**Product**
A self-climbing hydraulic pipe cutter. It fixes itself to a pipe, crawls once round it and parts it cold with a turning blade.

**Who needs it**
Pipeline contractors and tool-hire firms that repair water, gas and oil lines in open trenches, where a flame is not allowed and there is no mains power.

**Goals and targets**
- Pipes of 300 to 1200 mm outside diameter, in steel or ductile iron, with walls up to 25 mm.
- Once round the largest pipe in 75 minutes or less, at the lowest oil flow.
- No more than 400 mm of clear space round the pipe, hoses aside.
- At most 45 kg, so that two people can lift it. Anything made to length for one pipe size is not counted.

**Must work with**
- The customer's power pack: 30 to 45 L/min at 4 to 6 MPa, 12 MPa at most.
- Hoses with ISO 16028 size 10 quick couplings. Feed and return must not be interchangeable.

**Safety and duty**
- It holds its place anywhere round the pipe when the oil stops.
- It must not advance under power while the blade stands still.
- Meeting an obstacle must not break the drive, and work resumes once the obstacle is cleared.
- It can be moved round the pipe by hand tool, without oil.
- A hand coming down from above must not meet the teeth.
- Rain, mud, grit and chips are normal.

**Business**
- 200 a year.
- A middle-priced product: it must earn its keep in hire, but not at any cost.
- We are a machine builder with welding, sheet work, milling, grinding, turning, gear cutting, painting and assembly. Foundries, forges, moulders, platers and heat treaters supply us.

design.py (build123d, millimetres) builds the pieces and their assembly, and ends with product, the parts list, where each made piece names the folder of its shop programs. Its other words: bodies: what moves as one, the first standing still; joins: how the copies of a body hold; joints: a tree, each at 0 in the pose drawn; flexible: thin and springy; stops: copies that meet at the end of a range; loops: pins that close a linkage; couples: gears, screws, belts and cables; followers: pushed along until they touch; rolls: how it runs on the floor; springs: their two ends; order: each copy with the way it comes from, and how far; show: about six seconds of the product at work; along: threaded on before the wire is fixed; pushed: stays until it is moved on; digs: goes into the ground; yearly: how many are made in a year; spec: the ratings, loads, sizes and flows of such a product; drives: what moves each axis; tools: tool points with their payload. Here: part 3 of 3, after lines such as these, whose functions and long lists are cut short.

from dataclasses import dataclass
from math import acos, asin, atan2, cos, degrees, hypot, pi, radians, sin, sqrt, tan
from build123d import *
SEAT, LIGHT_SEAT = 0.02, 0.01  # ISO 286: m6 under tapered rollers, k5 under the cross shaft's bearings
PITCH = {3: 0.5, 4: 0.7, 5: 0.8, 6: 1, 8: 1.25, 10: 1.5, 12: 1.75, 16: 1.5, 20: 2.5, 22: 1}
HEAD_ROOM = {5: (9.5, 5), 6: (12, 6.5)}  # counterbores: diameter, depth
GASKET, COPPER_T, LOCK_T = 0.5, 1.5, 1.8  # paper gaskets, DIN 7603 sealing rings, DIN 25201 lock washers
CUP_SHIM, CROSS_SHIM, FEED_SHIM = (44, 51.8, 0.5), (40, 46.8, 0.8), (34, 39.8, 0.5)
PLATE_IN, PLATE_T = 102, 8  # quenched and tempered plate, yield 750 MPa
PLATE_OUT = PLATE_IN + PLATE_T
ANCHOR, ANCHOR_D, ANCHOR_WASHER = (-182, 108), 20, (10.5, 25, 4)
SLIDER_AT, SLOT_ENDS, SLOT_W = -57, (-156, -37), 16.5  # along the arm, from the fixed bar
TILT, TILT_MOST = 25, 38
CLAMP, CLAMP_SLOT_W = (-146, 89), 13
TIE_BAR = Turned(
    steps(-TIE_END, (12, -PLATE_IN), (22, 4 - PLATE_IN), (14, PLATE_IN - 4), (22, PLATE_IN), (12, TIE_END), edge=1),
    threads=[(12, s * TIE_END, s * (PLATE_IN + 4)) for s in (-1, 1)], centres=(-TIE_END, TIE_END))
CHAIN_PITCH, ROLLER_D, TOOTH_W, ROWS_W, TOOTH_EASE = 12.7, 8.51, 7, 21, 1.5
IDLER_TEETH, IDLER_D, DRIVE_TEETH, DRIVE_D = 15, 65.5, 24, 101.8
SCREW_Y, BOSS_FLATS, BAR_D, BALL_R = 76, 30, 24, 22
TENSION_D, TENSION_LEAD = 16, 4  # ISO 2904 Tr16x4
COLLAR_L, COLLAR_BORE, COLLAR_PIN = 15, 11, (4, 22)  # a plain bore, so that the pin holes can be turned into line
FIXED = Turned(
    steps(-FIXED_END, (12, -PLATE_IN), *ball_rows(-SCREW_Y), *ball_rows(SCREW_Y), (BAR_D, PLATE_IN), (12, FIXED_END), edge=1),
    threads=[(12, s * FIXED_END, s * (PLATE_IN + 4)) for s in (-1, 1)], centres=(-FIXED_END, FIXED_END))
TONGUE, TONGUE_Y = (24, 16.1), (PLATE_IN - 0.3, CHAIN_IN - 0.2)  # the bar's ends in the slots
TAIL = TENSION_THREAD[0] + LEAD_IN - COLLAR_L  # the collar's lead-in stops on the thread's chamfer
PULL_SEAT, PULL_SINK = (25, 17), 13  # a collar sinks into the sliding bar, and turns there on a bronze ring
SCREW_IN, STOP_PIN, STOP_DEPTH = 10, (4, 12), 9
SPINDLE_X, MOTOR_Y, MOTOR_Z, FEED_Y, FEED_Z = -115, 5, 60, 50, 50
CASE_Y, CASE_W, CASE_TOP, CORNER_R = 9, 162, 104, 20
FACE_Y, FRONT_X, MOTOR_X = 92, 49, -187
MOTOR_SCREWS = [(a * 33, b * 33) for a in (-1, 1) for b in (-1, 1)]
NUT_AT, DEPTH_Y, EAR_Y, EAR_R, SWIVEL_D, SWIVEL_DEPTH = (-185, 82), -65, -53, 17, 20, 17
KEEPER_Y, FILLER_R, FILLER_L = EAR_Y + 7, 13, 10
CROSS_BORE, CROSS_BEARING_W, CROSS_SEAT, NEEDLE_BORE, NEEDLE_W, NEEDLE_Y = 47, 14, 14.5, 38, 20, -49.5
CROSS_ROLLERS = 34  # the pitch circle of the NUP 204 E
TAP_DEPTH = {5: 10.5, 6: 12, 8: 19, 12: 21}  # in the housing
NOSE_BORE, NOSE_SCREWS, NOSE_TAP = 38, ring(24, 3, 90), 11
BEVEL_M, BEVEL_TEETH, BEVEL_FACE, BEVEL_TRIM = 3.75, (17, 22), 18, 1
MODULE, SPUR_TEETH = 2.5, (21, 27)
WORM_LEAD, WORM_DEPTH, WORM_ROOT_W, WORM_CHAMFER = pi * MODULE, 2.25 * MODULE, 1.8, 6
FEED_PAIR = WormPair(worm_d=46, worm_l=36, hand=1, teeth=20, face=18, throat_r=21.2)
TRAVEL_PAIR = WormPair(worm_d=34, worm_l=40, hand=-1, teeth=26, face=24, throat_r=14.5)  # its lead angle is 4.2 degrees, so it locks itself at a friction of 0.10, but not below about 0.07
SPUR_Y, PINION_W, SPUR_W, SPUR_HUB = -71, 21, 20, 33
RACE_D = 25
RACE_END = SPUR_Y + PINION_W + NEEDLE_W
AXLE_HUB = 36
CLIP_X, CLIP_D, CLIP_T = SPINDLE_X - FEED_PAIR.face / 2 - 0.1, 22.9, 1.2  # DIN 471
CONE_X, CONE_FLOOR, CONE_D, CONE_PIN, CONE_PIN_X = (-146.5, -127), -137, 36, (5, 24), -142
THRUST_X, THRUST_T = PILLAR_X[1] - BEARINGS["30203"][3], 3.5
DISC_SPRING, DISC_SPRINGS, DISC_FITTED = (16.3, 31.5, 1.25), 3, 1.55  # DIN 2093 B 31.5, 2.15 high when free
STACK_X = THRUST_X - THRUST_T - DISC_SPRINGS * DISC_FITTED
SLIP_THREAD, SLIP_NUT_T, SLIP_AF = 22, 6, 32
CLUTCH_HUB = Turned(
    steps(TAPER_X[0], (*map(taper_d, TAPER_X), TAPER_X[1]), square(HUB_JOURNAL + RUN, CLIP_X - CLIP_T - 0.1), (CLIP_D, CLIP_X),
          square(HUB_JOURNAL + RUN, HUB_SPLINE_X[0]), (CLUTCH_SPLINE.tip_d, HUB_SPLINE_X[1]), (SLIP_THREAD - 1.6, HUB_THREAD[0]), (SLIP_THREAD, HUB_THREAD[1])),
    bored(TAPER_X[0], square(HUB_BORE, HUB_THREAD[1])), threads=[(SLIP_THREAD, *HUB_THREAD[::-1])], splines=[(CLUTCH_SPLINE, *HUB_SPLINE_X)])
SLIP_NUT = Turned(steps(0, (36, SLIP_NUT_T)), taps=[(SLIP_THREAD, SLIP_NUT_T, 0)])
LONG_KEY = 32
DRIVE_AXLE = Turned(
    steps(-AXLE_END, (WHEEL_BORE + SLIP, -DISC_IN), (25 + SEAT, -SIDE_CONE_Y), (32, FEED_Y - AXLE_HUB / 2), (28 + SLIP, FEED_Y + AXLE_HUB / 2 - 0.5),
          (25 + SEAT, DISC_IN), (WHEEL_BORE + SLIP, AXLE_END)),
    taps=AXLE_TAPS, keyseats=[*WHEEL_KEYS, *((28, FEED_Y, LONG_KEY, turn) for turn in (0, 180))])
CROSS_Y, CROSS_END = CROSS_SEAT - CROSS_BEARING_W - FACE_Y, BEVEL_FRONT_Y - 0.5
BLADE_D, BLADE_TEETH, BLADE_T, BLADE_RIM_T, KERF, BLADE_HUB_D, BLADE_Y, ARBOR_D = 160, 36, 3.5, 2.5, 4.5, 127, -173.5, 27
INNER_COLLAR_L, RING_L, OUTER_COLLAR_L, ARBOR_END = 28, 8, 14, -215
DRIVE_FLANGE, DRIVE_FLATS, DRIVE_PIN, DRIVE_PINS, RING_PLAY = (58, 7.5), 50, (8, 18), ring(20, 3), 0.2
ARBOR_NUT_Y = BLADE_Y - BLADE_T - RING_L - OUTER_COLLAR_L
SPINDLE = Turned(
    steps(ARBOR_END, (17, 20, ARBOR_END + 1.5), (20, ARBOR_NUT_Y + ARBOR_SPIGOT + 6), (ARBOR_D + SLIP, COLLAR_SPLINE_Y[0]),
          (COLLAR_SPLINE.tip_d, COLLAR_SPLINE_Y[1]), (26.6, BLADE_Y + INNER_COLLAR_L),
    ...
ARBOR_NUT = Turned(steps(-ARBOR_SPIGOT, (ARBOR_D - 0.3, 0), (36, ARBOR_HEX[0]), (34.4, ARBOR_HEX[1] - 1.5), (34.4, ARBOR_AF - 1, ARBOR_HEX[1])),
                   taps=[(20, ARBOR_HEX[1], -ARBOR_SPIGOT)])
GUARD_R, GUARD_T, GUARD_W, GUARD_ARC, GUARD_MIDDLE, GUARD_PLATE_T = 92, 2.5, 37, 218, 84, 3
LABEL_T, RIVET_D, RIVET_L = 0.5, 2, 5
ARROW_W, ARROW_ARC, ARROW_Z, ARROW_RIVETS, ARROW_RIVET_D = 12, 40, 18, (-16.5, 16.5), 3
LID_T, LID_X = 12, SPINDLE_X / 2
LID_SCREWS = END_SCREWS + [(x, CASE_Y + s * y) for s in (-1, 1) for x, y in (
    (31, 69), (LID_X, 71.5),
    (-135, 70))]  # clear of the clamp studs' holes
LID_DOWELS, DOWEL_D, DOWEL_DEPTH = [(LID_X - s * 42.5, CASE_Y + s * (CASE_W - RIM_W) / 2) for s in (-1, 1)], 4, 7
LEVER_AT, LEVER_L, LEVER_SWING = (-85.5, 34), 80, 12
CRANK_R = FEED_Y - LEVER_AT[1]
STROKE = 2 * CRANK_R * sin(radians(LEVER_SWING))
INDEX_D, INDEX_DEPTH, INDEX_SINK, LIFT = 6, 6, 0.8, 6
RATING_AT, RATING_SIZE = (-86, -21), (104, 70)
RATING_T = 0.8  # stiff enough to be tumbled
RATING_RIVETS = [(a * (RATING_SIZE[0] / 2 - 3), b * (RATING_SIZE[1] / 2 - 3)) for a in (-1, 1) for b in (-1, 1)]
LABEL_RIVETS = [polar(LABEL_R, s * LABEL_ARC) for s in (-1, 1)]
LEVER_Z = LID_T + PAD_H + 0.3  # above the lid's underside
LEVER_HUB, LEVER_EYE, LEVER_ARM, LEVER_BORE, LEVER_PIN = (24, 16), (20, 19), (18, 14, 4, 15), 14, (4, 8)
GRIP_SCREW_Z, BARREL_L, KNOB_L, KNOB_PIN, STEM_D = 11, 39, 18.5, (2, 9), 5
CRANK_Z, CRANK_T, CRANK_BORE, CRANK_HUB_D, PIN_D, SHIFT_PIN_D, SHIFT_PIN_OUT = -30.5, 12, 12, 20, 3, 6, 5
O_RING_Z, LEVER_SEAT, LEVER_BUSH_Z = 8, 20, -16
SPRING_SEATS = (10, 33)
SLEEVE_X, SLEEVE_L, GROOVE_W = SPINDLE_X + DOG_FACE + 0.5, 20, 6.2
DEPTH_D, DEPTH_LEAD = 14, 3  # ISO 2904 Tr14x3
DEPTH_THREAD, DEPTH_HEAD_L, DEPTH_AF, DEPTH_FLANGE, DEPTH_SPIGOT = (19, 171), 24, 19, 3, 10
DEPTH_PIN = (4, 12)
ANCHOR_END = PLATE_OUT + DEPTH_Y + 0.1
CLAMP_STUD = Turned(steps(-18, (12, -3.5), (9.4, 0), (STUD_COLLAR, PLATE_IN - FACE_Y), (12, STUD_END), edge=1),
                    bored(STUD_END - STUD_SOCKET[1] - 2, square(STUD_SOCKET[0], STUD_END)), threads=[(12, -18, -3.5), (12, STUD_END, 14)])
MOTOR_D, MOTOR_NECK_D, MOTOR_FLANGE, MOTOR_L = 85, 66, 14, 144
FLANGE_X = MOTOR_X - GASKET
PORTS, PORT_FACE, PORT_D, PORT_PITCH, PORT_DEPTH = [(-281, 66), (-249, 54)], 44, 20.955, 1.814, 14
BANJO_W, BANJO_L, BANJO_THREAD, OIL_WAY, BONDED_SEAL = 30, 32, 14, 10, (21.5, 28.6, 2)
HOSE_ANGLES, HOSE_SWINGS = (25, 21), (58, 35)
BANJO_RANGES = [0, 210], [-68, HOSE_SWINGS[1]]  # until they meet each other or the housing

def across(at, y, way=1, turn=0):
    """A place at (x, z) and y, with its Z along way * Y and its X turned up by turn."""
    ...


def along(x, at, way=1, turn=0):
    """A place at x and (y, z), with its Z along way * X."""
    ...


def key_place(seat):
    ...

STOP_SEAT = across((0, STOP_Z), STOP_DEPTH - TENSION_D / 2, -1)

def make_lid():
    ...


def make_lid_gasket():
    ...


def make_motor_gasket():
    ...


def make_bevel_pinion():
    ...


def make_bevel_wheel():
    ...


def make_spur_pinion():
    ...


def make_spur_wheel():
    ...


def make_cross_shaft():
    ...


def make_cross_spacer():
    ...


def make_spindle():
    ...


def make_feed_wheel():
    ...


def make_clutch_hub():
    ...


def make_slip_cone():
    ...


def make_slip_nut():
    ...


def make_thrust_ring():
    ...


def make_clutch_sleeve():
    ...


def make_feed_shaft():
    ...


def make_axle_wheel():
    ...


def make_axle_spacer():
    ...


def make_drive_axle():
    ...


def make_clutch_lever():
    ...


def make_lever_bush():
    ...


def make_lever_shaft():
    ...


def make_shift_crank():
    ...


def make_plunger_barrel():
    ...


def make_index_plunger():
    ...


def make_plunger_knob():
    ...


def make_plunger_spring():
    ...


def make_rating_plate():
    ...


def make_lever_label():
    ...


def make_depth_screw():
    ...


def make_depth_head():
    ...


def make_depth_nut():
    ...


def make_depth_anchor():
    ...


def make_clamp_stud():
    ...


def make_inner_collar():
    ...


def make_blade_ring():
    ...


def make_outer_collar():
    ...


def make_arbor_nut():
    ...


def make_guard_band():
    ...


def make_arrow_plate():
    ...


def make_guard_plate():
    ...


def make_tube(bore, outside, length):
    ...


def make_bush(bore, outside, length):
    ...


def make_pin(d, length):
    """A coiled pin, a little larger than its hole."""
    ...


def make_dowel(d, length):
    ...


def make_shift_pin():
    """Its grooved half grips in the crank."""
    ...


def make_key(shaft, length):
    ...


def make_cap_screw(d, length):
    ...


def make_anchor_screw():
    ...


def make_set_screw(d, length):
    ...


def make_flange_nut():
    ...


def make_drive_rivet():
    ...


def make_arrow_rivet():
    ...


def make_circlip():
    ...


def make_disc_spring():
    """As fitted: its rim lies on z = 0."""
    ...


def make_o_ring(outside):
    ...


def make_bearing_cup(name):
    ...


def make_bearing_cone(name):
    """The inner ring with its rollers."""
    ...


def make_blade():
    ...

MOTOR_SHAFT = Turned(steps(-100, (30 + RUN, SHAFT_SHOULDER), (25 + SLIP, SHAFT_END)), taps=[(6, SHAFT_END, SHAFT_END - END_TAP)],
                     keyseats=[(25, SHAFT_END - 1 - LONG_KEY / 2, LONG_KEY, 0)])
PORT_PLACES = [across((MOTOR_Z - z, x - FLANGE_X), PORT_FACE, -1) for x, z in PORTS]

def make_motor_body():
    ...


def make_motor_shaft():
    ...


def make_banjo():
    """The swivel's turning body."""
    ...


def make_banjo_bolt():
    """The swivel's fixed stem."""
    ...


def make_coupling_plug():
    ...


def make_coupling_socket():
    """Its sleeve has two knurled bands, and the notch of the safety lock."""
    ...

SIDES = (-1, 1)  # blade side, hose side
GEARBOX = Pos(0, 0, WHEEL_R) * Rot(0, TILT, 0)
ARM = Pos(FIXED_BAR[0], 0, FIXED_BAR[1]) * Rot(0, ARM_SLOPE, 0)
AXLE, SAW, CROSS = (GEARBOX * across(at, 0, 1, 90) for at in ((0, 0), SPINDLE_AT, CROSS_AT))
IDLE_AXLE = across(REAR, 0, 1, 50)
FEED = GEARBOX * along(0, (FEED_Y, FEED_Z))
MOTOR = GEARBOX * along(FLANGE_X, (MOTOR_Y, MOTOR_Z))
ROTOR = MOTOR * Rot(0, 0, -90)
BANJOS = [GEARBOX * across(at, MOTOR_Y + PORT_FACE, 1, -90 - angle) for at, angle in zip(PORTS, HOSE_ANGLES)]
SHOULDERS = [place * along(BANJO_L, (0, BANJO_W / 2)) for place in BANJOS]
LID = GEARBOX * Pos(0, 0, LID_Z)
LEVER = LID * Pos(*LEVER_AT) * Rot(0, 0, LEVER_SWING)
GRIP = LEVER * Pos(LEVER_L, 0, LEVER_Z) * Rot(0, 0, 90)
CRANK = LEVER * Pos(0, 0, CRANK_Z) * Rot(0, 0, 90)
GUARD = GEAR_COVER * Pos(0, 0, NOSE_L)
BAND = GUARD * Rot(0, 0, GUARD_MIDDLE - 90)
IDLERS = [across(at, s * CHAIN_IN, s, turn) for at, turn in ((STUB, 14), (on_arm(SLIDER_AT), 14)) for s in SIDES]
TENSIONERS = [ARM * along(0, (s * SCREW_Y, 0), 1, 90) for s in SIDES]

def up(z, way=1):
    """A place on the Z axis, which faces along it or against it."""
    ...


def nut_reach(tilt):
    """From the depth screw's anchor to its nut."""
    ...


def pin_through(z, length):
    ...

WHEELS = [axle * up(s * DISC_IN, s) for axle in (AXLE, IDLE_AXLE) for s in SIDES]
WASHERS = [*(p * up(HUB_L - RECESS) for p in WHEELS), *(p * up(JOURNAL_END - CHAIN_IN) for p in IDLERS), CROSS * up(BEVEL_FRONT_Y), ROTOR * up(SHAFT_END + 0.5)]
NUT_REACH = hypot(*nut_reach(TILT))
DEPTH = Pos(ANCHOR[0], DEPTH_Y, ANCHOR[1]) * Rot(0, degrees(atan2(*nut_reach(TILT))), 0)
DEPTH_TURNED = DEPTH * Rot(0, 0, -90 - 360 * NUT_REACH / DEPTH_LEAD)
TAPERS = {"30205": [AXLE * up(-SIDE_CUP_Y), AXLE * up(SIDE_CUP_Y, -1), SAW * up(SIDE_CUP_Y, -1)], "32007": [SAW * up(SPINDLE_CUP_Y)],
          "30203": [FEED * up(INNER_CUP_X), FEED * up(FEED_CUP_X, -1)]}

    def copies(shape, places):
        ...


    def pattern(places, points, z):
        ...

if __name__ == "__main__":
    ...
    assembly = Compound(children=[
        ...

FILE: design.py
        *copies(make_bearing_cup("30205"), TAPERS["30205"]),  # Side bearing cup
        *copies(make_bearing_cone("30205"), TAPERS["30205"]),  # Side bearing cone
        *copies(make_bearing_cup("32007"), TAPERS["32007"]),  # Spindle bearing cup
        *copies(make_bearing_cone("32007"), TAPERS["32007"]),  # Spindle bearing cone
        *copies(make_bearing_cup("30203"), TAPERS["30203"]),  # Feed bearing cup
        *copies(make_bearing_cone("30203"), TAPERS["30203"]),  # Feed bearing cone
        *copies(make_tube(*CUP_SHIM), [p * up(0, -1) for p in TAPERS["30205"]]),  # Cup shim
        CROSS * up(CROSS_Y) * make_bush(CROSS_ROLLERS + 0.1, CROSS_BORE, CROSS_BEARING_W),  # Cross bearing outer-1
        CROSS * up(CROSS_Y) * make_tube(20, CROSS_ROLLERS, CROSS_BEARING_W),  # Cross bearing inner-1
        CROSS * up(CROSS_Y, -1) * make_tube(*CROSS_SHIM),  # Cross shim-1
        CROSS * up(NEEDLE_Y) * make_bush(29.05, NEEDLE_BORE, NEEDLE_W),  # Needle bearing cup-1
        CROSS * up(SPUR_Y + PINION_W) * make_bush(RACE_D, 29, NEEDLE_W),  # Needle bearing race-1
        CROSS * up(RACE_END) * make_cross_spacer(),  # Cross spacer-1
        MOTOR * make_motor_gasket(),  # Motor gasket-1
        MOTOR * make_motor_body(),  # Motor body-1
        ROTOR * make_motor_shaft(),  # Motor shaft-1
        *copies(make_cap_screw(8, 30), pattern([MOTOR], MOTOR_SCREWS, up(-MOTOR_FLANGE, -1))),  # Motor screw
        *copies(make_banjo(), BANJOS),  # Banjo
        *copies(make_tube(*BONDED_SEAL), BANJOS),  # Banjo washer
        *copies(make_banjo_bolt(), [p * up(BANJO_W) for p in BANJOS]),  # Banjo bolt
        *copies(make_tube(*BONDED_SEAL), SHOULDERS),  # Coupling seal
        SHOULDERS[0] * up(BONDED_SEAL[2]) * make_coupling_plug(),  # Coupling plug-1
        SHOULDERS[1] * up(BONDED_SEAL[2]) * make_coupling_socket(),  # Coupling socket-1
        ROTOR * up(SPINDLE_X - FLANGE_X) * make_bevel_pinion(),  # Bevel pinion-1
        CROSS * make_cross_shaft(),  # Cross shaft-1
        CROSS * up(MOTOR_Y) * make_bevel_wheel(),  # Bevel wheel-1
        CROSS * up(SPUR_Y) * make_spur_pinion(),  # Spur pinion-1
        SAW * make_spindle(),  # Spindle-1
        SAW * up(SPUR_Y) * make_spur_wheel(),  # Spur wheel-1
        FEED * up(SPINDLE_X) * make_feed_wheel(),  # Feed wheel-1
        FEED * up(SLEEVE_X) * make_clutch_sleeve(),  # Clutch sleeve-1
        FEED * make_feed_shaft(),  # Feed shaft-1
        FEED * make_clutch_hub(),  # Clutch hub-1
        FEED * up(CLIP_X - CLIP_T) * make_circlip(),  # Feed clip-1
        FEED * make_slip_cone(),  # Slip cone-1
        FEED * pin_through(CONE_PIN_X, CONE_PIN[1]) * make_pin(*CONE_PIN),  # Cone pin-1
        FEED * up(STACK_X - SLIP_NUT_T) * Rot(0, 0, 180) * make_slip_nut(),  # Slip nut-1
        FEED * along(-SLIP_AF / 2, (0, STACK_X - SLIP_NUT_T / 2), -1) * make_set_screw(3, 5),  # Slip screw-1
        *copies(make_disc_spring(), [FEED * up(STACK_X + (k + k % 2) * DISC_FITTED, (-1) ** k) for k in range(DISC_SPRINGS)]),  # Disc spring
        FEED * up(THRUST_X - THRUST_T) * make_thrust_ring(),  # Thrust ring-1
        AXLE * make_drive_axle(),  # Drive axle-1
        AXLE * up(FEED_Y) * make_axle_wheel(),  # Axle wheel-1
        AXLE * up(FEED_Y + AXLE_HUB / 2) * make_axle_spacer(),  # Axle spacer-1
        *copies(make_key(25, LONG_KEY), [ROTOR * key_place(MOTOR_SHAFT.keyseats[0]), *(AXLE * key_place(seat) for seat in DRIVE_AXLE.keyseats[-2:])]),  # Long key
        *copies(make_dowel(DOWEL_D, 2 * DOWEL_DEPTH), pattern([GEARBOX], LID_DOWELS, up(CASE_TOP - DOWEL_DEPTH))),  # Lid dowel
        LID * up(-GASKET) * make_lid_gasket(),  # Lid gasket-1
        LID * make_lid(),  # Lid-1
        *copies(make_cap_screw(6, 16), pattern([LID], LID_SCREWS, up(LID_T - HEAD_ROOM[6][1]))),  # Lid screw
        LID * Pos(*RATING_AT, LID_T) * make_rating_plate(),  # Rating plate-1
        LID * Pos(*LEVER_AT, LID_T) * make_lever_label(),  # Lever label-1
        *copies(make_drive_rivet(), pattern([LID * Pos(*RATING_AT)], RATING_RIVETS, up(LID_T + RATING_T))
                + pattern([LID * Pos(*LEVER_AT)], LABEL_RIVETS, up(LID_T + LABEL_T))),  # Drive rivet
        LEVER * Rot(0, 0, 90) * make_lever_shaft(),  # Lever shaft-1
        LEVER * make_lever_bush(),  # Lever bush-1
        LEVER * up(O_RING_Z) * make_o_ring(LEVER_BORE),  # Lever O-ring-1
        LEVER * up(LEVER_Z) * make_clutch_lever(),  # Clutch lever-1
        LEVER * Rot(0, 0, 90) * pin_through(LEVER_Z + LEVER_PIN[1], 22) * make_pin(LEVER_PIN[0], 22),  # Lever pin-1
        CRANK * make_shift_crank(),  # Shift crank-1
        CRANK * Rot(0, 0, 90) * pin_through(CRANK_T / 2, 20) * make_pin(PIN_D, 20),  # Crank pin-1
        CRANK * Pos(CRANK_R, 0, -SHIFT_PIN_OUT) * make_shift_pin(),  # Shift pin-1
        GRIP * make_plunger_barrel(),  # Plunger barrel-1

        GRIP * along(-LEVER_EYE[0] / 2, (0, GRIP_SCREW_Z), -1) * make_set_screw(3, 4),  # Barrel screw-1
        GRIP * make_index_plunger(),  # Index plunger-1
        GRIP * up(SPRING_SEATS[0]) * make_plunger_spring(),  # Plunger spring-1
        GRIP * up(BARREL_L) * make_plunger_knob(),  # Plunger knob-1
        GRIP * pin_through(BARREL_L + KNOB_PIN[1], 12) * make_pin(KNOB_PIN[0], 12),  # Knob pin-1
        DEPTH * across((0, 0), 0, -1, 90) * make_depth_anchor(),  # Depth anchor-1
        across(ANCHOR, DEPTH_Y - ANCHOR_END, -1) * make_tube(*ANCHOR_WASHER),  # Anchor washer-1
        across(ANCHOR, DEPTH_Y - ANCHOR_END - ANCHOR_WASHER[2], -1) * make_anchor_screw(),  # Anchor screw-1
        DEPTH_TURNED * make_depth_screw(),  # Depth screw-1
        DEPTH_TURNED * up(DEPTH_THREAD[1]) * make_depth_head(),  # Depth head-1
        DEPTH_TURNED * pin_through(DEPTH_THREAD[1] + DEPTH_PIN[1], 18) * make_pin(DEPTH_PIN[0], 18),  # Head pin-1
        DEPTH * across((0, NUT_REACH), 0, 1, 90) * make_depth_nut(),  # Depth nut-1
        GEARBOX * Pos(NUT_AT[0], KEEPER_Y, NUT_AT[1] + EAR_R - 0.3) * make_set_screw(4, 8),  # Keeper screw-1
        *copies(make_clamp_stud(), [GEARBOX * across(CLAMP, s * FACE_Y, s) for s in SIDES]),  # Clamp stud
        *copies(make_flange_nut(), [GEARBOX * across(CLAMP, s * PLATE_OUT, s, 50) for s in SIDES]),  # Clamp nut
        SAW * up(BLADE_Y) * make_inner_collar(),  # Inner collar-1
        *copies(make_dowel(DRIVE_PIN[0] + SEAT, DRIVE_PIN[1]), pattern([SAW], DRIVE_PINS, up(BLADE_Y + DRIVE_FLANGE[1], -1))),  # Drive pin
        SAW * up(BLADE_Y, -1) * make_blade(),  # Blade-1
        SAW * up(BLADE_Y - BLADE_T, -1) * make_blade_ring(),  # Blade ring-1
        SAW * up(ARBOR_NUT_Y + OUTER_COLLAR_L, -1) * make_outer_collar(),  # Outer collar-1
        SAW * up(ARBOR_NUT_Y, -1) * make_arbor_nut(),  # Arbor nut-1
        GUARD * make_guard_plate(),  # Guard plate-1
        BAND * make_guard_band(),  # Guard band-1
        BAND * make_arrow_plate(),  # Arrow plate-1
        *copies(make_arrow_rivet(), [BAND * Rot(0, 0, a) * across((0, ARROW_Z), GUARD_R + GUARD_T + LABEL_T) for a in ARROW_RIVETS]),  # Arrow rivet
        *copies(make_cap_screw(5, 12), pattern([GUARD], NOSE_SCREWS, up(GUARD_PLATE_T))),  # Guard screw
    ])


# ---- The product
def point(place, *at):
    return [round(v, 4) for v in (place * Pos(*at or (0, 0, 0))).position]


def vector(place, *way):
    return [round(v, 6) for v in (place * Pos(*way)).position - place.position]


def made(name, material, finish, **more):
    return {name: {"folder": name.lower().replace(" ", "_").replace("-", "_"), "material": material, "finish": finish, **more}}


def thread(male, d, pitch, start, end):
    return {"male": male, "d": d, "pitch": pitch, "from": list(start), "to": list(end)}


def threads(piece):
    return [thread(male, d, PITCH[d], (0, 0, a), (0, 0, b)) for male, rows in ((True, piece.threads), (False, piece.taps)) for d, a, b in rows]


def named(piece, first, last):
    return [f"{piece}-{k}" for k in range(first, last + 1)]


def ones(*pieces, k=1):
    return [f"{piece}-{k}" for piece in pieces]


def hinge(name, on, place, way=1, **more):
    return {"name": name, "type": "hinge", "on": on, "moves": name, "at": point(place), "axis": vector(place, 0, 0, way), **more}


def put(copies, way=None, travel=40):
    return {"put": [copies] if isinstance(copies, str) else copies, **({"from": way, "travel": travel} if way else {})}


def lower(copies, *moves):
    """A way into the housing: moves in the gearbox's frame, from the place outward."""
    return {**put(copies), "path": [vector(GEARBOX, *move) for move in moves]}


def screwed(copy, place, lead, *travels):
    """It is screwed along the first travel, from its place outward, and drawn straight along the next."""
    return {**put(copy), "path": [out(place, travel) for travel in travels], "lead": lead, "at": point(place)}


def group(name, *steps):
    return {"group": name, "steps": list(steps)}


def out(place, way=1):
    return vector(place, 0, 0, way)


def side_of(place):
    return vector(place, 1, 0, 0)


def capped(k):
    """The steps that close the end of a shaft."""
    return [put(copy, out(WASHERS[k - 1]), 25) for copy in ones(*CAP, k=k)]


CAP = ("End washer", "Lock washer", "End screw")
ZINC, BLACK, ORANGE, BRIGHT = "#c9b36a zinc steel", "blackened steel", "#f58a12 paint", "#d4d8dc zinc steel"
C45, ALLOY, CASE_STEEL, PLATE_STEEL = "steel C45", "alloy steel 42CrMo4", "case-hardening steel 16MnCr5", "structural steel S355"
BRONZE, CAST, LABEL, PAPER = "phosphor bronze", "aluminium A356", "aluminium 5052-H32", "card"
MOTOR_NAME = "orbital hydraulic motor 160 cm3 12 MPa, square flange, 25 mm shaft, G1/2 ports"
SWIVEL_NAME = "hydraulic live swivel elbow, banjo form, G1/2, 25 MPa, with its own rotary seals"
NEEDLE_NAME = "needle roller bearing NKI 25/20 C3 with machined rings, 25x38x20"
ROLLER_NAME = "cylindrical roller bearing NUP 204 E, 20x47x14"  # its loose rib lies against the shaft's shoulder
NEAR, FAR, FORWARD, BACK, ABOVE, BELOW = [0, -1, 0], [0, 1, 0], out(FEED), out(FEED, -1), out(GEARBOX), out(GEARBOX, -1)
DEPTH_RANGE = [round(hypot(*nut_reach(tilt)) - NUT_REACH, 1) for tilt in (0, TILT_MOST)]
TENSION_JOINTS = ("tension screw 1", "tension screw 2")
SLIDER_RANGE = [TAIL + COLLAR_L - SCREW_IN + BOSS_FLATS / 2 - PULL_SINK - SLIDER_AT, SLOT_ENDS[1] - TONGUE[0] / 2 - SLIDER_AT]
SCREW_SLACK, SCREW_TIGHT = ((end - SLIDER_RANGE[0] - SCREW_IN) * 360 / TENSION_LEAD for end in SLIDER_RANGE)
DOG_TO_DOG = 90 * FEED_PAIR.teeth * SPUR_TEETH[1] / SPUR_TEETH[0] * BEVEL_TEETH[1] / BEVEL_TEETH[0]  # degrees of the motor
DOG_TRAVEL = DRIVE_TEETH * CHAIN_PITCH / TRAVEL_PAIR.teeth / 4  # mm of chain meanwhile
HOSES_BACK = {"banjo 1": HOSE_SWINGS[0], "banjo 2": HOSE_SWINGS[1]}
UNCLAMPED = {"clamp 1": 180, "clamp 2": 180}

product = {
    "name": "Self-climbing hydraulic pipe cutter",
    "yearly": 200,
    "pieces": {
        **made("Blade-side plate", ALLOY, ZINC), **made("Hose-side plate", ALLOY, ZINC), **made("Tie bar", C45, ZINC, threads=threads(TIE_BAR)),
        **made("Fixed bar", C45, ZINC, threads=threads(FIXED)), **made("Tension nut", C45, ZINC), **made("Head washer", C45, BRIGHT),
        **made("Pivot bush", BRONZE, "bronze"), **made("Stub axle", C45, ZINC), **made("Rear flange", C45, ZINC), **made("Rear axle", C45, ZINC),
        **made("Wheel hub", C45, BLACK), **made("Running wheel", C45, BLACK), **made("Wheel bush", BRONZE, "bronze"),
        **made("Wheel sprocket", C45, BLACK), **made("Idler sprocket", C45, BLACK), **made("End washer", C45, BLACK),
        **made("Sliding bar", ALLOY, ZINC), **made("Pull collar", C45, ZINC), **made("Pull ring", BRONZE, "bronze"), **made("Tension screw", C45, ZINC),
        **made("Housing", CAST, ORANGE, threads=[
            thread(False, 12, PITCH[12], (CLAMP[0], s * FACE_Y, CLAMP[1]), (CLAMP[0], s * (FACE_Y - TAP_DEPTH[12]), CLAMP[1])) for s in SIDES]),
        **made("Cover gasket", PAPER, PAPER), **made("Gear gasket", PAPER, PAPER), **made("Front gasket", PAPER, PAPER),
        **made("Lid gasket", PAPER, PAPER), **made("Motor gasket", PAPER, PAPER),
        **made("Axle cover", C45, BLACK), **made("Spindle cover", C45, BLACK), **made("Gear cover", PLATE_STEEL, BLACK), **made("Spindle nose", C45, BLACK),
        **made("Front cover", C45, BLACK),
        **made("Bevel pinion", CASE_STEEL, "steel"), **made("Bevel wheel", CASE_STEEL, "steel"),
        **made("Spur pinion", CASE_STEEL, "steel"), **made("Spur wheel", CASE_STEEL, "steel"),
        **made("Cross shaft", ALLOY, "steel"), **made("Spindle", ALLOY, "steel", threads=threads(SPINDLE)),
        **made("Feed shaft", ALLOY, "steel"), **made("Drive axle", ALLOY, "steel"),
        **made("Feed wheel", BRONZE, "bronze"), **made("Clutch sleeve", ALLOY, "steel"), **made("Clutch hub", ALLOY, "steel", threads=threads(CLUTCH_HUB)),
        **made("Slip cone", BRONZE, "bronze"), **made("Slip nut", C45, "steel", threads=threads(SLIP_NUT)), **made("Thrust ring", BRONZE, "bronze"),
        **made("Axle wheel", BRONZE, "bronze"), **made("Axle spacer", C45, "steel"), **made("Cross spacer", C45, "steel"), **made("Lever bush", BRONZE, "bronze"),
        **made("Lid", CAST, ORANGE), **made("Rating plate", LABEL, "aluminium"), **made("Lever label", LABEL, "aluminium"),
        **made("Lever shaft", C45, BRIGHT), **made("Clutch lever", "aluminium 6061-T6", "aluminium"), **made("Shift crank", C45, "steel"),
        **made("Plunger barrel", C45, ZINC), **made("Index plunger", C45, BRIGHT), **made("Plunger knob", C45, ZINC),
        **made("Plunger spring", "stainless steel 304", "stainless steel"),
        **made("Depth anchor", ALLOY, ZINC), **made("Depth head", C45, ZINC), **made("Clamp stud", C45, BLACK, threads=threads(CLAMP_STUD)),
        **made("Depth screw", C45, BLACK), **made("Depth nut", BRONZE, "bronze"),
        **made("Inner collar", ALLOY, BRIGHT), **made("Blade ring", C45, BRIGHT), **made("Outer collar", C45, ZINC),
        **made("Arbor nut", C45, BRIGHT, threads=threads(ARBOR_NUT)),
        **made("Guard plate", PLATE_STEEL, ZINC), **made("Guard band", PLATE_STEEL, ZINC), **made("Arrow plate", LABEL, ORANGE),
        "Motor body": {"bought": MOTOR_NAME, "finish": ORANGE, "material": "cast iron", "grams": 4600,
                       "threads": [thread(False, PORT_D, PORT_PITCH, point(p), point(p, 0, 0, PORT_DEPTH + 2)) for p in PORT_PLACES]},
        "Motor shaft": {"bought": MOTOR_NAME, "finish": "steel", "material": ALLOY, "grams": 730, "threads": threads(MOTOR_SHAFT)},
        "Banjo": {"bought": SWIVEL_NAME, "finish": ZINC, "material": C45, "grams": 100,
                  "threads": [thread(True, PORT_D, PORT_PITCH, (BANJO_L, 0, BANJO_W / 2), (BANJO_L + BANJO_THREAD, 0, BANJO_W / 2))]},
        "Banjo bolt": {"bought": SWIVEL_NAME, "finish": ZINC, "material": C45, "grams": 105,
                       "threads": [thread(True, PORT_D, PORT_PITCH, (0, 0, BONDED_SEAL[2] - BANJO_W), (0, 0, -BANJO_W - PORT_DEPTH))]},
        **{f"Coupling {half}": {"bought": f"hydraulic quick coupling {half} ISO 16028 size 10, G1/2, 25 MPa", "finish": BRIGHT, "material": C45, "grams": grams,
                                "threads": [thread(False, PORT_D, PORT_PITCH, (0, 0, 0), (0, 0, 14))]} for half, grams in (("plug", 190), ("socket", 265))},
        "Blade": {"bought": "carbide-tipped milling saw 160 x 4.5 x 27, 36 teeth, pin holes 3/8/40", "finish": "steel", "material": "tool steel O1", "grams": 470},
        **{f"{place} bearing {half}": {"bought": f"tapered roller bearing {size}", "finish": "steel", "material": "bearing steel 100Cr6", "grams": g}
           for place, size, grams in (("Side", "30205", (50, 100)), ("Spindle", "32007", (70, 150)), ("Feed", "30203", (27, 50))) for half, g in zip(("cup", "cone"), grams)},
        **{f"Cross bearing {half}": {"bought": ROLLER_NAME, "finish": "steel", "material": "bearing steel 100Cr6", "grams": g} for half, g in (("outer", 85), ("inner", 35))},
        **{f"Needle bearing {half}": {"bought": NEEDLE_NAME, "finish": "steel", "material": "bearing steel 100Cr6", "grams": g} for half, g in (("cup", 54), ("race", 26))},
        "Axle seal": {"bought": "rotary shaft lip seal DIN 3760 25x35x7", "finish": "black rubber", "material": "rubber NBR", "grams": 6},
        "Spindle seal": {"bought": "rotary shaft double lip seal DIN 3760 35x47x7", "finish": "black rubber", "material": "rubber NBR", "grams": 9},
        "Feed seal": {"bought": "rotary shaft lip seal DIN 3760 15x26x7", "finish": "black rubber", "material": "rubber NBR", "grams": 4},
        "Lever O-ring": {"bought": "ORING 10x2", "material": "rubber NBR"}, "Wheel O-ring": {"bought": "ORING 78x2", "material": "rubber NBR"},
        **{name: {"bought": "bonded sealing washer G1/2, steel with an NBR lip, 21.5x28.6x2", "finish": ZINC, "material": C45} for name in ("Coupling seal", "Banjo washer")},
        **{f"{name} shim": {"bought": f"laminated peelable steel bearing shim {size}", "finish": "steel", "material": "steel DC01"}
           for name, size in (("Cup", "44x52x1"), ("Cross", "40x47x1"), ("Feed", "34x40x1"))},
        "Rear bush": {"bought": "sintered bronze bush 22x28x15", "finish": "bronze", "material": "sintered bronze", "grams": 24},
        "Idler bush": {"bought": "graphite-plugged solid bronze bush 16x22x15, 100 MPa", "finish": "bronze", "material": BRONZE, "grams": 21},
        **{f"{name} key": {"bought": f"heat-treated parallel key DIN 6885 A {size}", "finish": "steel", "material": ALLOY}
           for name, size in (("Wheel", "6x6x20"), ("Long", "8x7x32"))},
        **{f"{name} pin": {"bought": f"heavy coiled roll pin ISO 8748 {size}", "finish": BLACK, "material": "spring steel"} for name, size in (
            ("Crank", "3x20"), ("Lever", "4x22"), ("Knob", "2x12"), ("Head", "4x18"), ("Cone", "5x24"), ("Stop", "4x12"))},
        **{f"{name} pin": {"bought": f"hardened dowel pin ISO 8734 {size}", "finish": BLACK, "material": "bearing steel 100Cr6"}
           for name, size in (("Collar", "4x22"), ("Drive", "8x18"))},
        "Disc spring": {"bought": "disc spring DIN 2093 B 31.5x16.3x1.25", "finish": BLACK, "material": "spring steel"},
        "Feed clip": {"bought": "external circlip DIN 471 24x1.2", "finish": BLACK, "material": "spring steel", "flexible": True},
        "Lid dowel": {"bought": "ISO2338 4x14"},
        "Shift pin": {"bought": "half-length grooved pin ISO 8741 6x16", "finish": "steel", "material": C45},
        **{name: {"bought": f"{face} hexagon flange nut DIN 6923 M12", "finish": BRIGHT, "material": C45, "threads": [thread(False, 12, PITCH[12], (0, 0, 0), (0, 0, 12))]}
           for name, face in (("Frame nut", "serrated"), ("Clamp nut", "plain"))},
        "Filler plug": {"bought": "screw plug DIN 908 M16x1.5", "finish": BLACK, "material": C45, "threads": [thread(True, 16, PITCH[16], (0, 0, 0), (0, 0, -12))]},
        "Filler washer": {"bought": "copper sealing washer DIN 7603 A 16x20x1.5", "finish": "copper", "material": "copper"},
        "Lock washer": {"bought": "wedge lock washer pair DIN 25201, 6.5x10.8x1.8", "finish": BLACK, "material": ALLOY},
        "Anchor washer": {"bought": "heavy washer DIN 7349 for M10, 10.5x25x4", "finish": BLACK, "material": C45},
        "Drive rivet": {"bought": "grooved drive stud ISO 8746 2x5", "finish": "copper", "material": "copper"},
        **{name: {"bought": size, "finish": BLACK} for name, size in (
            ("Stub screw", "ISO4762 M5x18"), ("Flange screw", "ISO4762 M6x12"), ("Sprocket screw", "ISO10642 M6x16"), ("End screw", "ISO4762 M6x16"),
            ("Cover screw", "ISO4762 M5x12"), ("Lid screw", "ISO4762 M6x16"), ("Motor screw", "ISO4762 M8x30"),
            ("Guard screw", "ISO4762 M5x12"), ("Slip screw", "ISO4026 M3x5"), ("Barrel screw", "ISO4026 M3x4"), ("Keeper screw", "ISO4026 M4x8"),
            ("Anchor screw", "ISO7380 M10x16"))},
        "Arrow rivet": {"bought": "RIVET 3x3"},
    },
    "bodies": {
        "frame": ones("Blade-side plate", "Hose-side plate", "Tie bar", "Fixed bar"),
        "gearbox": [*ones("Housing", "Spindle cover", "Gear gasket", "Gear cover", "Spindle nose", "Spindle seal", "Front gasket", "Front cover", "Feed seal",
                          "Feed shim", "Filler plug", "Spindle bearing cup", "Cross bearing outer", "Needle bearing cup", "Motor body",
                          "Motor gasket", "Filler washer", "Cross shim", "Lever bush",
                          "Lid gasket", "Lid", "Rating plate", "Lever label", "Keeper screw", "Guard plate", "Guard band", "Arrow plate"),
                    *(copy for piece, count in (("Cover gasket", 3), ("Axle cover", 2), ("Axle seal", 2), ("Cover screw", 23), ("Side bearing cup", 3), ("Feed bearing cup", 2),
                                                ("Motor screw", 4), ("Banjo bolt", 2), ("Lid screw", 8), ("Drive rivet", 6), ("Clamp stud", 2),
                                                ("Banjo washer", 2), ("Arrow rivet", 2), ("Guard screw", 3), ("Cup shim", 3), ("Lid dowel", 2)) for copy in named(piece, 1, count))],
        **{f"banjo {k}": [*ones("Banjo", "Coupling seal", k=k), f"Coupling {half}-1"] for k, half in ((1, "plug"), (2, "socket"))},
        "motor": ones("Motor shaft", "Bevel pinion", "Long key") + ones(*CAP, k=10),
        "cross shaft": ones("Cross shaft", "Bevel wheel", "Spur pinion", "Cross bearing inner", "Needle bearing race", "Cross spacer") + ones(*CAP, k=9),
        "spindle": ones("Spindle", "Spur wheel", "Spindle bearing cone", "Inner collar", "Blade", "Blade ring", "Outer collar", "Arbor nut")
                   + ["Side bearing cone-3", *named("Drive pin", 1, 3)],
        "feed wheel": ["Feed wheel-1"],
        "feed shaft": ones("Feed shaft", "Clutch hub", "Feed clip", "Slip cone", "Cone pin", "Slip nut", "Slip screw", "Thrust ring")
                      + named("Disc spring", 1, DISC_SPRINGS) + named("Feed bearing cone", 1, 2),
        "clutch": ["Clutch sleeve-1"],
        "drive axle": ["Drive axle-1", "Axle wheel-1", "Axle spacer-1", *named("Long key", 2, 3), *named("Wheel key", 5, 6), *named("Sprocket screw", 1, 8),
                       *(copy for k in (1, 2) for copy in ones("Side bearing cone", "Wheel hub", "Wheel sprocket", "Wheel O-ring", "Wheel key", *CAP, k=k))],
        "rear axle": ["Rear axle-1", *named("Sprocket screw", 9, 16), *(copy for k in (3, 4) for copy in ones("Wheel hub", "Wheel sprocket", "Wheel O-ring", "Wheel key", *CAP, k=k))],
        **{f"wheel {k}": ones("Running wheel", "Wheel bush", k=k) for k in (1, 2, 3, 4)},
        **{f"idler {k}": ones("Idler sprocket", "Idler bush", k=k) for k in (1, 2, 3, 4)},
        "tensioner": ["Sliding bar-1", *named("Pull ring", 1, 2), *ones(*CAP, k=7), *ones(*CAP, k=8)],
        **{f"tension screw {k}": ones("Tension screw", "Head washer", "Pull collar", "Collar pin", "Stop pin", k=k) for k in (1, 2)},
        "anchor": ones("Depth anchor", "Anchor washer", "Anchor screw"),
        "depth screw": ones("Depth screw", "Depth head", "Head pin") + ones("Pull collar", "Collar pin", k=3),
        "depth nut": ["Depth nut-1"],
        **{f"clamp {k}": [f"Clamp nut-{k}"] for k in (1, 2)},
        "lever": ones("Lever shaft", "Lever O-ring", "Clutch lever", "Lever pin", "Shift crank", "Crank pin", "Shift pin", "Plunger barrel", "Barrel screw", "Plunger spring"),
        "plunger": ones("Index plunger", "Plunger knob", "Knob pin"),
    },
    "joins": [
        *([a, b, "press"] for a, b in (
            ("Pivot bush-1", "Blade-side plate-1"), ("Pivot bush-2", "Hose-side plate-1"), *((nut, "Fixed bar-1") for nut in named("Tension nut", 1, 2)),
            *(ones("Rear bush", "Rear flange", k=k) for k in (1, 2)), *(ones("Idler bush", "Idler sprocket", k=k) for k in (1, 2, 3, 4)),
            *(ones("Wheel bush", "Running wheel", k=k) for k in (1, 2, 3, 4)),
            *(ones("Axle seal", "Axle cover", k=k) for k in (1, 2)), ones("Spindle seal", "Spindle nose"), ones("Spindle nose", "Gear cover"),
            ("Side bearing cone-1", "Drive axle-1"), ("Side bearing cone-2", "Drive axle-1"), ("Side bearing cone-3", "Spindle-1"), ones("Spindle bearing cone", "Spindle"),
            *((cone, "Feed shaft-1") for cone in named("Feed bearing cone", 1, 2)), ones("Cross bearing inner", "Cross shaft"), ones("Needle bearing cup", "Housing"),
            ones("Needle bearing race", "Cross shaft"), *((pin, "Inner collar-1") for pin in named("Drive pin", 1, 3)),
            *(ones("Collar pin", "Pull collar", k=k) for k in (1, 2, 3)), ones("Lever pin", "Clutch lever"), ones("Crank pin", "Shift crank"),
            *(ones(piece, "Tension screw", k=k) for piece in ("Head washer", "Stop pin") for k in (1, 2)), *((pull, "Sliding bar-1") for pull in named("Pull ring", 1, 2)),
            ones("Cone pin", "Slip cone"), ones("Lever bush", "Lid"), *((dowel, "Housing-1") for dowel in named("Lid dowel", 1, 2)),
            ones("Shift pin", "Shift crank"), ones("Knob pin", "Plunger knob"), ones("Head pin", "Depth head"), *((rivet, "Lid-1") for rivet in named("Drive rivet", 1, 6)))),
        ["Guard band-1", "Guard plate-1", "weld"],  # TIG fillet, before plating
        # The clamp studs, and the screws that have no lock washer or lock nut, go in with thread locker
    ],
    "joints": [
        hinge("gearbox", "frame", AXLE, range=[-TILT, TILT_MOST - TILT], holds_by=["Clamp nut-1", "Blade-side plate-1"]),
        hinge("motor", "gearbox", MOTOR, -1),
        hinge("banjo 1", "gearbox", BANJOS[0], range=BANJO_RANGES[0], holds_by=ones("Banjo bolt", "Banjo")),  # the drag of the swivel's seals
        hinge("banjo 2", "gearbox", BANJOS[1], range=BANJO_RANGES[1], after={"banjo 1": HOSE_SWINGS[0]}, holds_by=ones("Banjo bolt", "Banjo", k=2)),
        hinge("cross shaft", "gearbox", CROSS),
        hinge("spindle", "gearbox", SAW, -1),
        hinge("feed shaft", "gearbox", FEED),
        hinge("feed wheel", "gearbox", FEED * up(SPINDLE_X)),
        hinge("clutch", "feed shaft", FEED * up(SLEEVE_X), type="slide", range=[0, round(STROKE, 2)]),
        hinge("drive axle", "gearbox", AXLE),
        hinge("rear axle", "frame", IDLE_AXLE),
        *(hinge(f"wheel {k + 1}", on, WHEELS[k], SIDES[k % 2]) for k, on in enumerate(("drive axle", "drive axle", "rear axle", "rear axle"))),
        hinge("tensioner", "frame", ARM * along(SLIDER_AT, (0, 0)), type="slide", range=SLIDER_RANGE, after=dict.fromkeys(TENSION_JOINTS, SCREW_SLACK),
              holds_by="load"),  # the chains pull it back against the collars; with no chains on, it lies loose in its slots
        *(hinge(f"idler {k + 1}", on, IDLERS[k]) for k, on in enumerate(("frame", "frame", "tensioner", "tensioner"))),
        *(hinge(name, "frame", place, type="screw", pitch=TENSION_LEAD, range=[SCREW_SLACK, SCREW_TIGHT], after={"tensioner": SLIDER_RANGE[1]})
          for name, place in zip(TENSION_JOINTS, TENSIONERS)),
        # Half a turn frees the gearbox; the nuts can be run right off their studs
        *(hinge(f"clamp {k + 1}", "gearbox", GEARBOX * across(CLAMP, s * PLATE_OUT, s), type="screw", pitch=PITCH[12], range=[0, 180]) for k, s in enumerate(SIDES)),
        hinge("anchor", "frame", across(ANCHOR, -PLATE_IN)),
        hinge("depth screw", "anchor", DEPTH, -1, range=[v * 360 / DEPTH_LEAD for v in DEPTH_RANGE], after=UNCLAMPED, holds_by=ones("Depth nut", "Depth screw")),
        hinge("depth nut", "anchor", DEPTH * up(NUT_REACH), type="slide", range=DEPTH_RANGE),
        hinge("lever", "gearbox", LEVER, range=[-2 * LEVER_SWING, 0], after={"plunger": LIFT}, holds_by=["Index plunger-1", "Lid-1"]),
        hinge("plunger", "lever", GRIP, type="slide", range=[0, LIFT]),
    ],
    "stops": [
        {"joint": "tensioner", "at": SLIDER_RANGE[0], "between": ["Pull ring-1", "Pull collar-1"]},
        {"joint": "tensioner", "at": SLIDER_RANGE[1], "between": ["Sliding bar-1", "Blade-side plate-1"]},
        *({"joint": name, "at": SCREW_SLACK, "between": ones("Stop pin", "Tension nut", k=k)} for k, name in enumerate(TENSION_JOINTS, 1)),
        {"joint": "gearbox", "at": TILT_MOST - TILT, "between": ["Lid-1", "Tie bar-1"]},
        *({"joint": "lever", "at": at, "between": ["Clutch lever-1", "Lid-1"]} for at in (-2 * LEVER_SWING, 0)),
        {"joint": "plunger", "at": 0, "between": ["Plunger knob-1", "Plunger barrel-1"]},
        {"joint": "plunger", "at": LIFT, "between": ["Index plunger-1", "Plunger barrel-1"]},
    ],
    "loops": [{"between": ["depth nut", "gearbox"], "at": point(DEPTH, 0, 0, NUT_REACH), "axis": FAR}],
    "couples": [
        {"follows": "cross shaft", "drive": "motor", "ratio": BEVEL_TEETH[0] / BEVEL_TEETH[1], "between": ones("Bevel wheel", "Bevel pinion")},
        {"follows": "spindle", "drive": "cross shaft", "ratio": SPUR_TEETH[0] / SPUR_TEETH[1], "between": ones("Spur wheel", "Spur pinion")},
        {"follows": "feed wheel", "drive": "spindle", "ratio": 1 / FEED_PAIR.teeth, "between": ones("Feed wheel", "Spindle")},
        {"follows": "drive axle", "drive": "feed shaft", "ratio": 1 / TRAVEL_PAIR.teeth, "between": ones("Axle wheel", "Feed shaft")},
        {"follows": "depth nut", "drive": "depth screw", "ratio": DEPTH_LEAD / 360, "between": ones("Depth nut", "Depth screw")},
    ],
    "followers": [{"joint": "clutch", "between": ones("Clutch sleeve", "Shift pin"), "pushed": True},
                  {"joint": "feed shaft", "between": ones("Clutch sleeve", "Feed wheel"), "pushed": True}],  # the dogs
    "springs": [{"copy": "Plunger spring-1", "from": ["plunger", point(GRIP, 0, 0, SPRING_SEATS[0])], "to": ["lever", point(GRIP, 0, 0, SPRING_SEATS[1])]}],
    "digs": ["Blade-1"],
    "rolls": {"along": [1, 0, 0], "wheels": [[f"wheel {k}", f"Running wheel-{k}"] for k in (1, 2, 3, 4)]},
    # Supply: oil only, 30 to 45 L/min at 4 to 6 MPa (12 at most), from a power pack that carries the lever valve, the relief valve and the stop.
    # It passes coupling, swivel, motor, swivel, coupling. The cutter has no cable, board, brake or sensor.
    # 160 cm3 give 178 to 266 rpm, and 130 N m at 6 MPa: the blade turns at 107 to 160 rpm, and the chains pass at 63 to 94 mm/min.
    "drives": [{"joint": "motor", "by": ["Motor body-1", "Motor shaft-1"], "rated": 130, "peak": 260, "speed": 1600}],
    "tools": [{"on": "Blade-1", "at": point(SAW, 0, 0, BLADE_Y), "payload_kg": 0}],
    "order": [  # each shim is peeled to size after a trial with its cover screwed down, and oil is filled before the plug goes in
        put("Housing-1"), put(ones("Feed bearing cone", "Feed bearing cup"), FORWARD, 120), put(ones("Needle bearing cup", "Needle bearing race"), NEAR, 80),
        lower("Axle wheel-1", (0, -55, 0), (-30, 0, 0), (0, 0, 150)),
        group("drive axle", put("Drive axle-1"), put("Long key-2", ABOVE), put("Long key-3", BELOW)), put("@drive axle", NEAR, 240),
        put("Axle spacer-1", FAR, 80),
        *(step for k, way in ((1, NEAR), (2, FAR)) for step in (
            put(ones("Side bearing cone", "Side bearing cup", k=k), way, 70), put(f"Cup shim-{k}", way, 50), put(f"Cover gasket-{k}", way, 50),
            group(f"axle cover {k}", put(f"Axle cover-{k}"), put(f"Axle seal-{k}", [-v for v in way])), put(f"@axle cover {k}", way, 50),
            put(named("Cover screw", 4 * k - 3, 4 * k), way))),
        # One hand holds each gear, the pinion through the spindle's empty seat, while the other pushes its shaft in.
        # A tube and a screw in its end draw the cross shaft into the needle bearing's ring
        lower("Spur pinion-1", (0, 0, -MOTOR_Z), (0, 60, 0), (25, 0, 0), (0, 0, 150)),
        group("cross shaft", put("Cross shaft-1"), put(ones("Cross bearing inner", "Cross bearing outer"), NEAR)), put("@cross shaft", NEAR, 220),
        lower("Spur wheel-1", (0, 71, 0), (12, 0, 0), (0, 0, 150)),
        group("spindle", put("Spindle-1"), put(ones("Side bearing cone", "Side bearing cup", k=3), FAR)), put("@spindle", FAR, 320),
        put(ones("Spindle bearing cone", "Spindle bearing cup"), NEAR, 150),
        put("Cup shim-3", FAR), put("Cover gasket-3", FAR), put("Spindle cover-1", FAR), put(named("Cover screw", 9, 12), FAR),
        lower("Cross spacer-1", (0, 30, 0), (0, 0, 70)), lower("Bevel wheel-1", (0, 29, 0), (25, 0, 0), (0, 0, 100)),
        *(lower(copy, (0, 20, 0), (0, 0, 70)) for copy in ones(*CAP, k=9)),
        put("Cross shim-1", NEAR), put("Gear gasket-1", NEAR, 130),
        group("gear cover", put("Gear cover-1"), put("Spindle nose-1", FAR, 70), put("Spindle seal-1", FAR)), put("@gear cover", NEAR, 130),
        put(named("Cover screw", 17, 23), NEAR),
        # The ring and the springs lie in the pillar's bore until the shaft's tapered tail picks them up
        *(lower(copy, (-10, 0, 0), (0, 0, 80)) for copy in ("Thrust ring-1", *named("Disc spring", 1, DISC_SPRINGS)[::-1])),
        group("clutch", put("Clutch hub-1"), put("Feed wheel-1", BACK), put("Feed clip-1", BACK), put("Slip cone-1", BACK),
              put("Clutch sleeve-1", FORWARD, 50), put("Slip nut-1", FORWARD)), lower("@clutch", (0, 0, 10), (0, -1.8, 0), (0, 0, 80)),
        group("feed shaft", put("Feed shaft-1"), put(ones("Feed bearing cone", "Feed bearing cup", k=2), FORWARD)),
        screwed("@feed shaft", FEED, TRAVEL_PAIR.hand * WORM_LEAD, 5 * WORM_LEAD, 170), put("Cone pin-1", ABOVE, 70),
        group("front cover", put("Front cover-1"), put("Feed seal-1", BACK)),
        *(put(copies, FORWARD) for copies in ("Feed shim-1", "Front gasket-1", "@front cover", named("Cover screw", 13, 16))),
        # With the dogs in and the cone oiled, the nut is run against the springs until a torque wrench on the shaft's hexagon reads 16 N m (17 at most), and is locked
        put("Slip screw-1", ABOVE, 60),
        group("motor", put(["Motor body-1", "Motor shaft-1"]), put("Long key-1", side_of(ROTOR)), put("Bevel pinion-1", FORWARD), *capped(10),
              *(step for k, half in ((1, "plug"), (2, "socket")) for step in (
                  put(f"Banjo washer-{k}", FAR), put(ones("Banjo bolt", "Banjo", k=k), FAR),
                  *(put(copy, side_of(BANJOS[k - 1])) for copy in (f"Coupling seal-{k}", f"Coupling {half}-1"))))),
        put("Motor gasket-1", BACK), put("@motor", BACK, 70),
        lower(named("Motor screw", 1, 2), (-32, 0, 0), (0, 0, 50)), lower(named("Motor screw", 3, 4), (-32, 0, 0), (0, 0, -100)),

        group("grip", put("Plunger barrel-1"), put("Plunger spring-1", BELOW), put("Index plunger-1", BELOW, 60), put("Plunger knob-1", ABOVE), put("Knob pin-1", side_of(GRIP))),
        group("shifter", put("Lever shaft-1"), put("Lever O-ring-1", ABOVE), put("Shift crank-1", BELOW), put("Crank pin-1", side_of(LEVER)), put("Shift pin-1", BELOW)),
        group("lid", put("Lid-1"), put("Lever bush-1", BELOW), put(ones("Rating plate", "Lever label"), ABOVE), put(named("Drive rivet", 1, 6), ABOVE),
              put("@shifter", BELOW, 55), put("Clutch lever-1", ABOVE), put("Lever pin-1", side_of(GRIP)), put("@grip", ABOVE), put("Barrel screw-1", vector(GRIP, -1, 0, 0))),
        # With the sleeve pushed home and the lever latched to travel, the dowels lead the shift pin into its groove
        put(named("Lid dowel", 1, 2), ABOVE), put("Lid gasket-1", ABOVE), put("@lid", ABOVE, 60), put(named("Lid screw", 1, 8), ABOVE),
        put("Filler washer-1", FAR), put("Filler plug-1", FAR),
        put("Clamp stud-1", NEAR), put("Clamp stud-2", FAR),
        group("depth screw", put("Depth screw-1"), screwed("Depth nut-1", DEPTH, DEPTH_LEAD, 100), put("Depth head-1", out(DEPTH)), put("Head pin-1", side_of(DEPTH_TURNED)),
              put("Depth anchor-1", out(DEPTH, -1), 50), put("Pull collar-3", out(DEPTH, -1)), put("Collar pin-3", side_of(DEPTH_TURNED))),
        put("@depth screw", NEAR, 170), put("Keeper screw-1", ABOVE),
        *(group(f"plate {k}", put(plate), put(f"Pivot bush-{k}", inward), put(f"Rear flange-{k}", inward), put(named("Flange screw", 3 * k - 2, 3 * k), inward),
                put(f"Rear bush-{k}", way), put(f"Stub axle-{k}", way), put(named("Stub screw", 4 * k - 3, 4 * k), way))
          for k, plate, way, inward in ((1, "Blade-side plate-1", NEAR, FAR), (2, "Hose-side plate-1", FAR, NEAR))),
        group("sliding bar", put("Sliding bar-1"), put(named("Pull ring", 1, 2), out(TENSIONERS[0], -1))),
        put("@plate 2", FAR, 60), put(ones("Tie bar", "Fixed bar"), NEAR, 260), put("@sliding bar", NEAR, 260), put("@plate 1", NEAR, 140),
        put(["Frame nut-1", "Frame nut-3", "Clamp nut-1", "Anchor washer-1"], NEAR), put(["Frame nut-2", "Frame nut-4", "Clamp nut-2"], FAR), put("Anchor screw-1", NEAR),
        put("Rear axle-1", NEAR, 260), put(named("Wheel key", 5, 6), BELOW, 20),
        *(step for k, place in enumerate(WHEELS, 1) for step in (
            put(f"Wheel key-{k}", side_of(place), 20),
            group(f"wheel {k}", put(f"Running wheel-{k}"), put(f"Wheel bush-{k}", out(place)), put(f"Wheel hub-{k}", out(place, -1)),
                  put(f"Wheel O-ring-{k}", out(place)), put(f"Wheel sprocket-{k}", out(place)), put(named("Sprocket screw", 4 * k - 3, 4 * k), out(place, -1))),
            put(f"@wheel {k}", out(place)), *capped(k))),
        *(step for k, place in enumerate(IDLERS, 1) for step in (
            group(f"idler {k}", put(f"Idler sprocket-{k}"), put(f"Idler bush-{k}", out(place, -1))), put(f"@idler {k}", out(place)), *capped(k + 4))),
        *(step for k, place in enumerate(TENSIONERS, 1) for step in (
            put(f"Tension nut-{k}", out(place)), group(f"tension screw {k}", put(f"Tension screw-{k}"), put(f"Head washer-{k}", out(place, -1), 190)),
            screwed(f"@tension screw {k}", place, TENSION_LEAD, 140),
            {"put": [f"Pull collar-{k}"], "path": [vector(place, 0, 0, -16), vector(ARM, 0, 0, -70)]},
            put(f"Collar pin-{k}", [0, 3 - 2 * k, 0]), put(f"Stop pin-{k}", out(place * STOP_SEAT), 15))),
        group("guard", put("Guard plate-1"), put("Guard band-1", NEAR), put("Arrow plate-1", ABOVE),
              *(put(f"Arrow rivet-{k}", vector(BAND * Rot(0, 0, a), 0, 1, 0)) for k, a in enumerate(ARROW_RIVETS, 1))),
        put("@guard", NEAR, 70), put(named("Guard screw", 1, 3), NEAR),
        group("inner collar", put("Inner collar-1"), put(named("Drive pin", 1, 3), NEAR)), put("@inner collar", NEAR, 80),
        *(put(copy, NEAR, 60) for copy in ones("Blade", "Blade ring", "Outer collar", "Arbor nut")),
    ],
    "show": [
        {"move": {"tensioner": SLIDER_RANGE[0], **dict.fromkeys(TENSION_JOINTS, SCREW_SLACK), "plunger": LIFT, **UNCLAMPED, **HOSES_BACK}, "seconds": 0.7},
        {"move": {"tensioner": SLIDER_RANGE[0] + SCREW_IN, **dict.fromkeys(TENSION_JOINTS, 0), "lever": -2 * LEVER_SWING}, "seconds": 0.8},
        {"move": {"depth screw": -5580, "motor": DOG_TO_DOG}, "seconds": 1.6},
        {"move": {"lever": 0, "clamp 1": 0, "clamp 2": 0}, "seconds": 0.4},
        {"move": {"plunger": 0}, "seconds": 0.2},
        {"move": {"motor": 12 * DOG_TO_DOG, "roll": 11 * DOG_TRAVEL}, "seconds": 3, "steady": True},
    ],
    "spec": {
        "grams": 36000,
        "loads": [{"joint": "spindle", "newton_metres": 220}, {"joint": "drive axle", "newton_metres": 150},  # the rest come from 3 kN in a chain
                  {"on": "Idler sprocket-1", "newtons": 5200, "way": [0.4, 0, -0.92]}, {"on": "Idler sprocket-3", "newtons": 6000, "way": [-0.75, 0, 0.66]},
                  {"on": "Wheel sprocket-1", "newtons": 6000, "way": [0.8, 0, -0.6]}],
        "flows": [{"of": "oil", "bar": 120, "in": point(BANJOS[0], BANJO_L + 40, 0, BANJO_W / 2), "out": point(BANJOS[1], BANJO_L + 40, 0, BANJO_W / 2)}],
    },
}
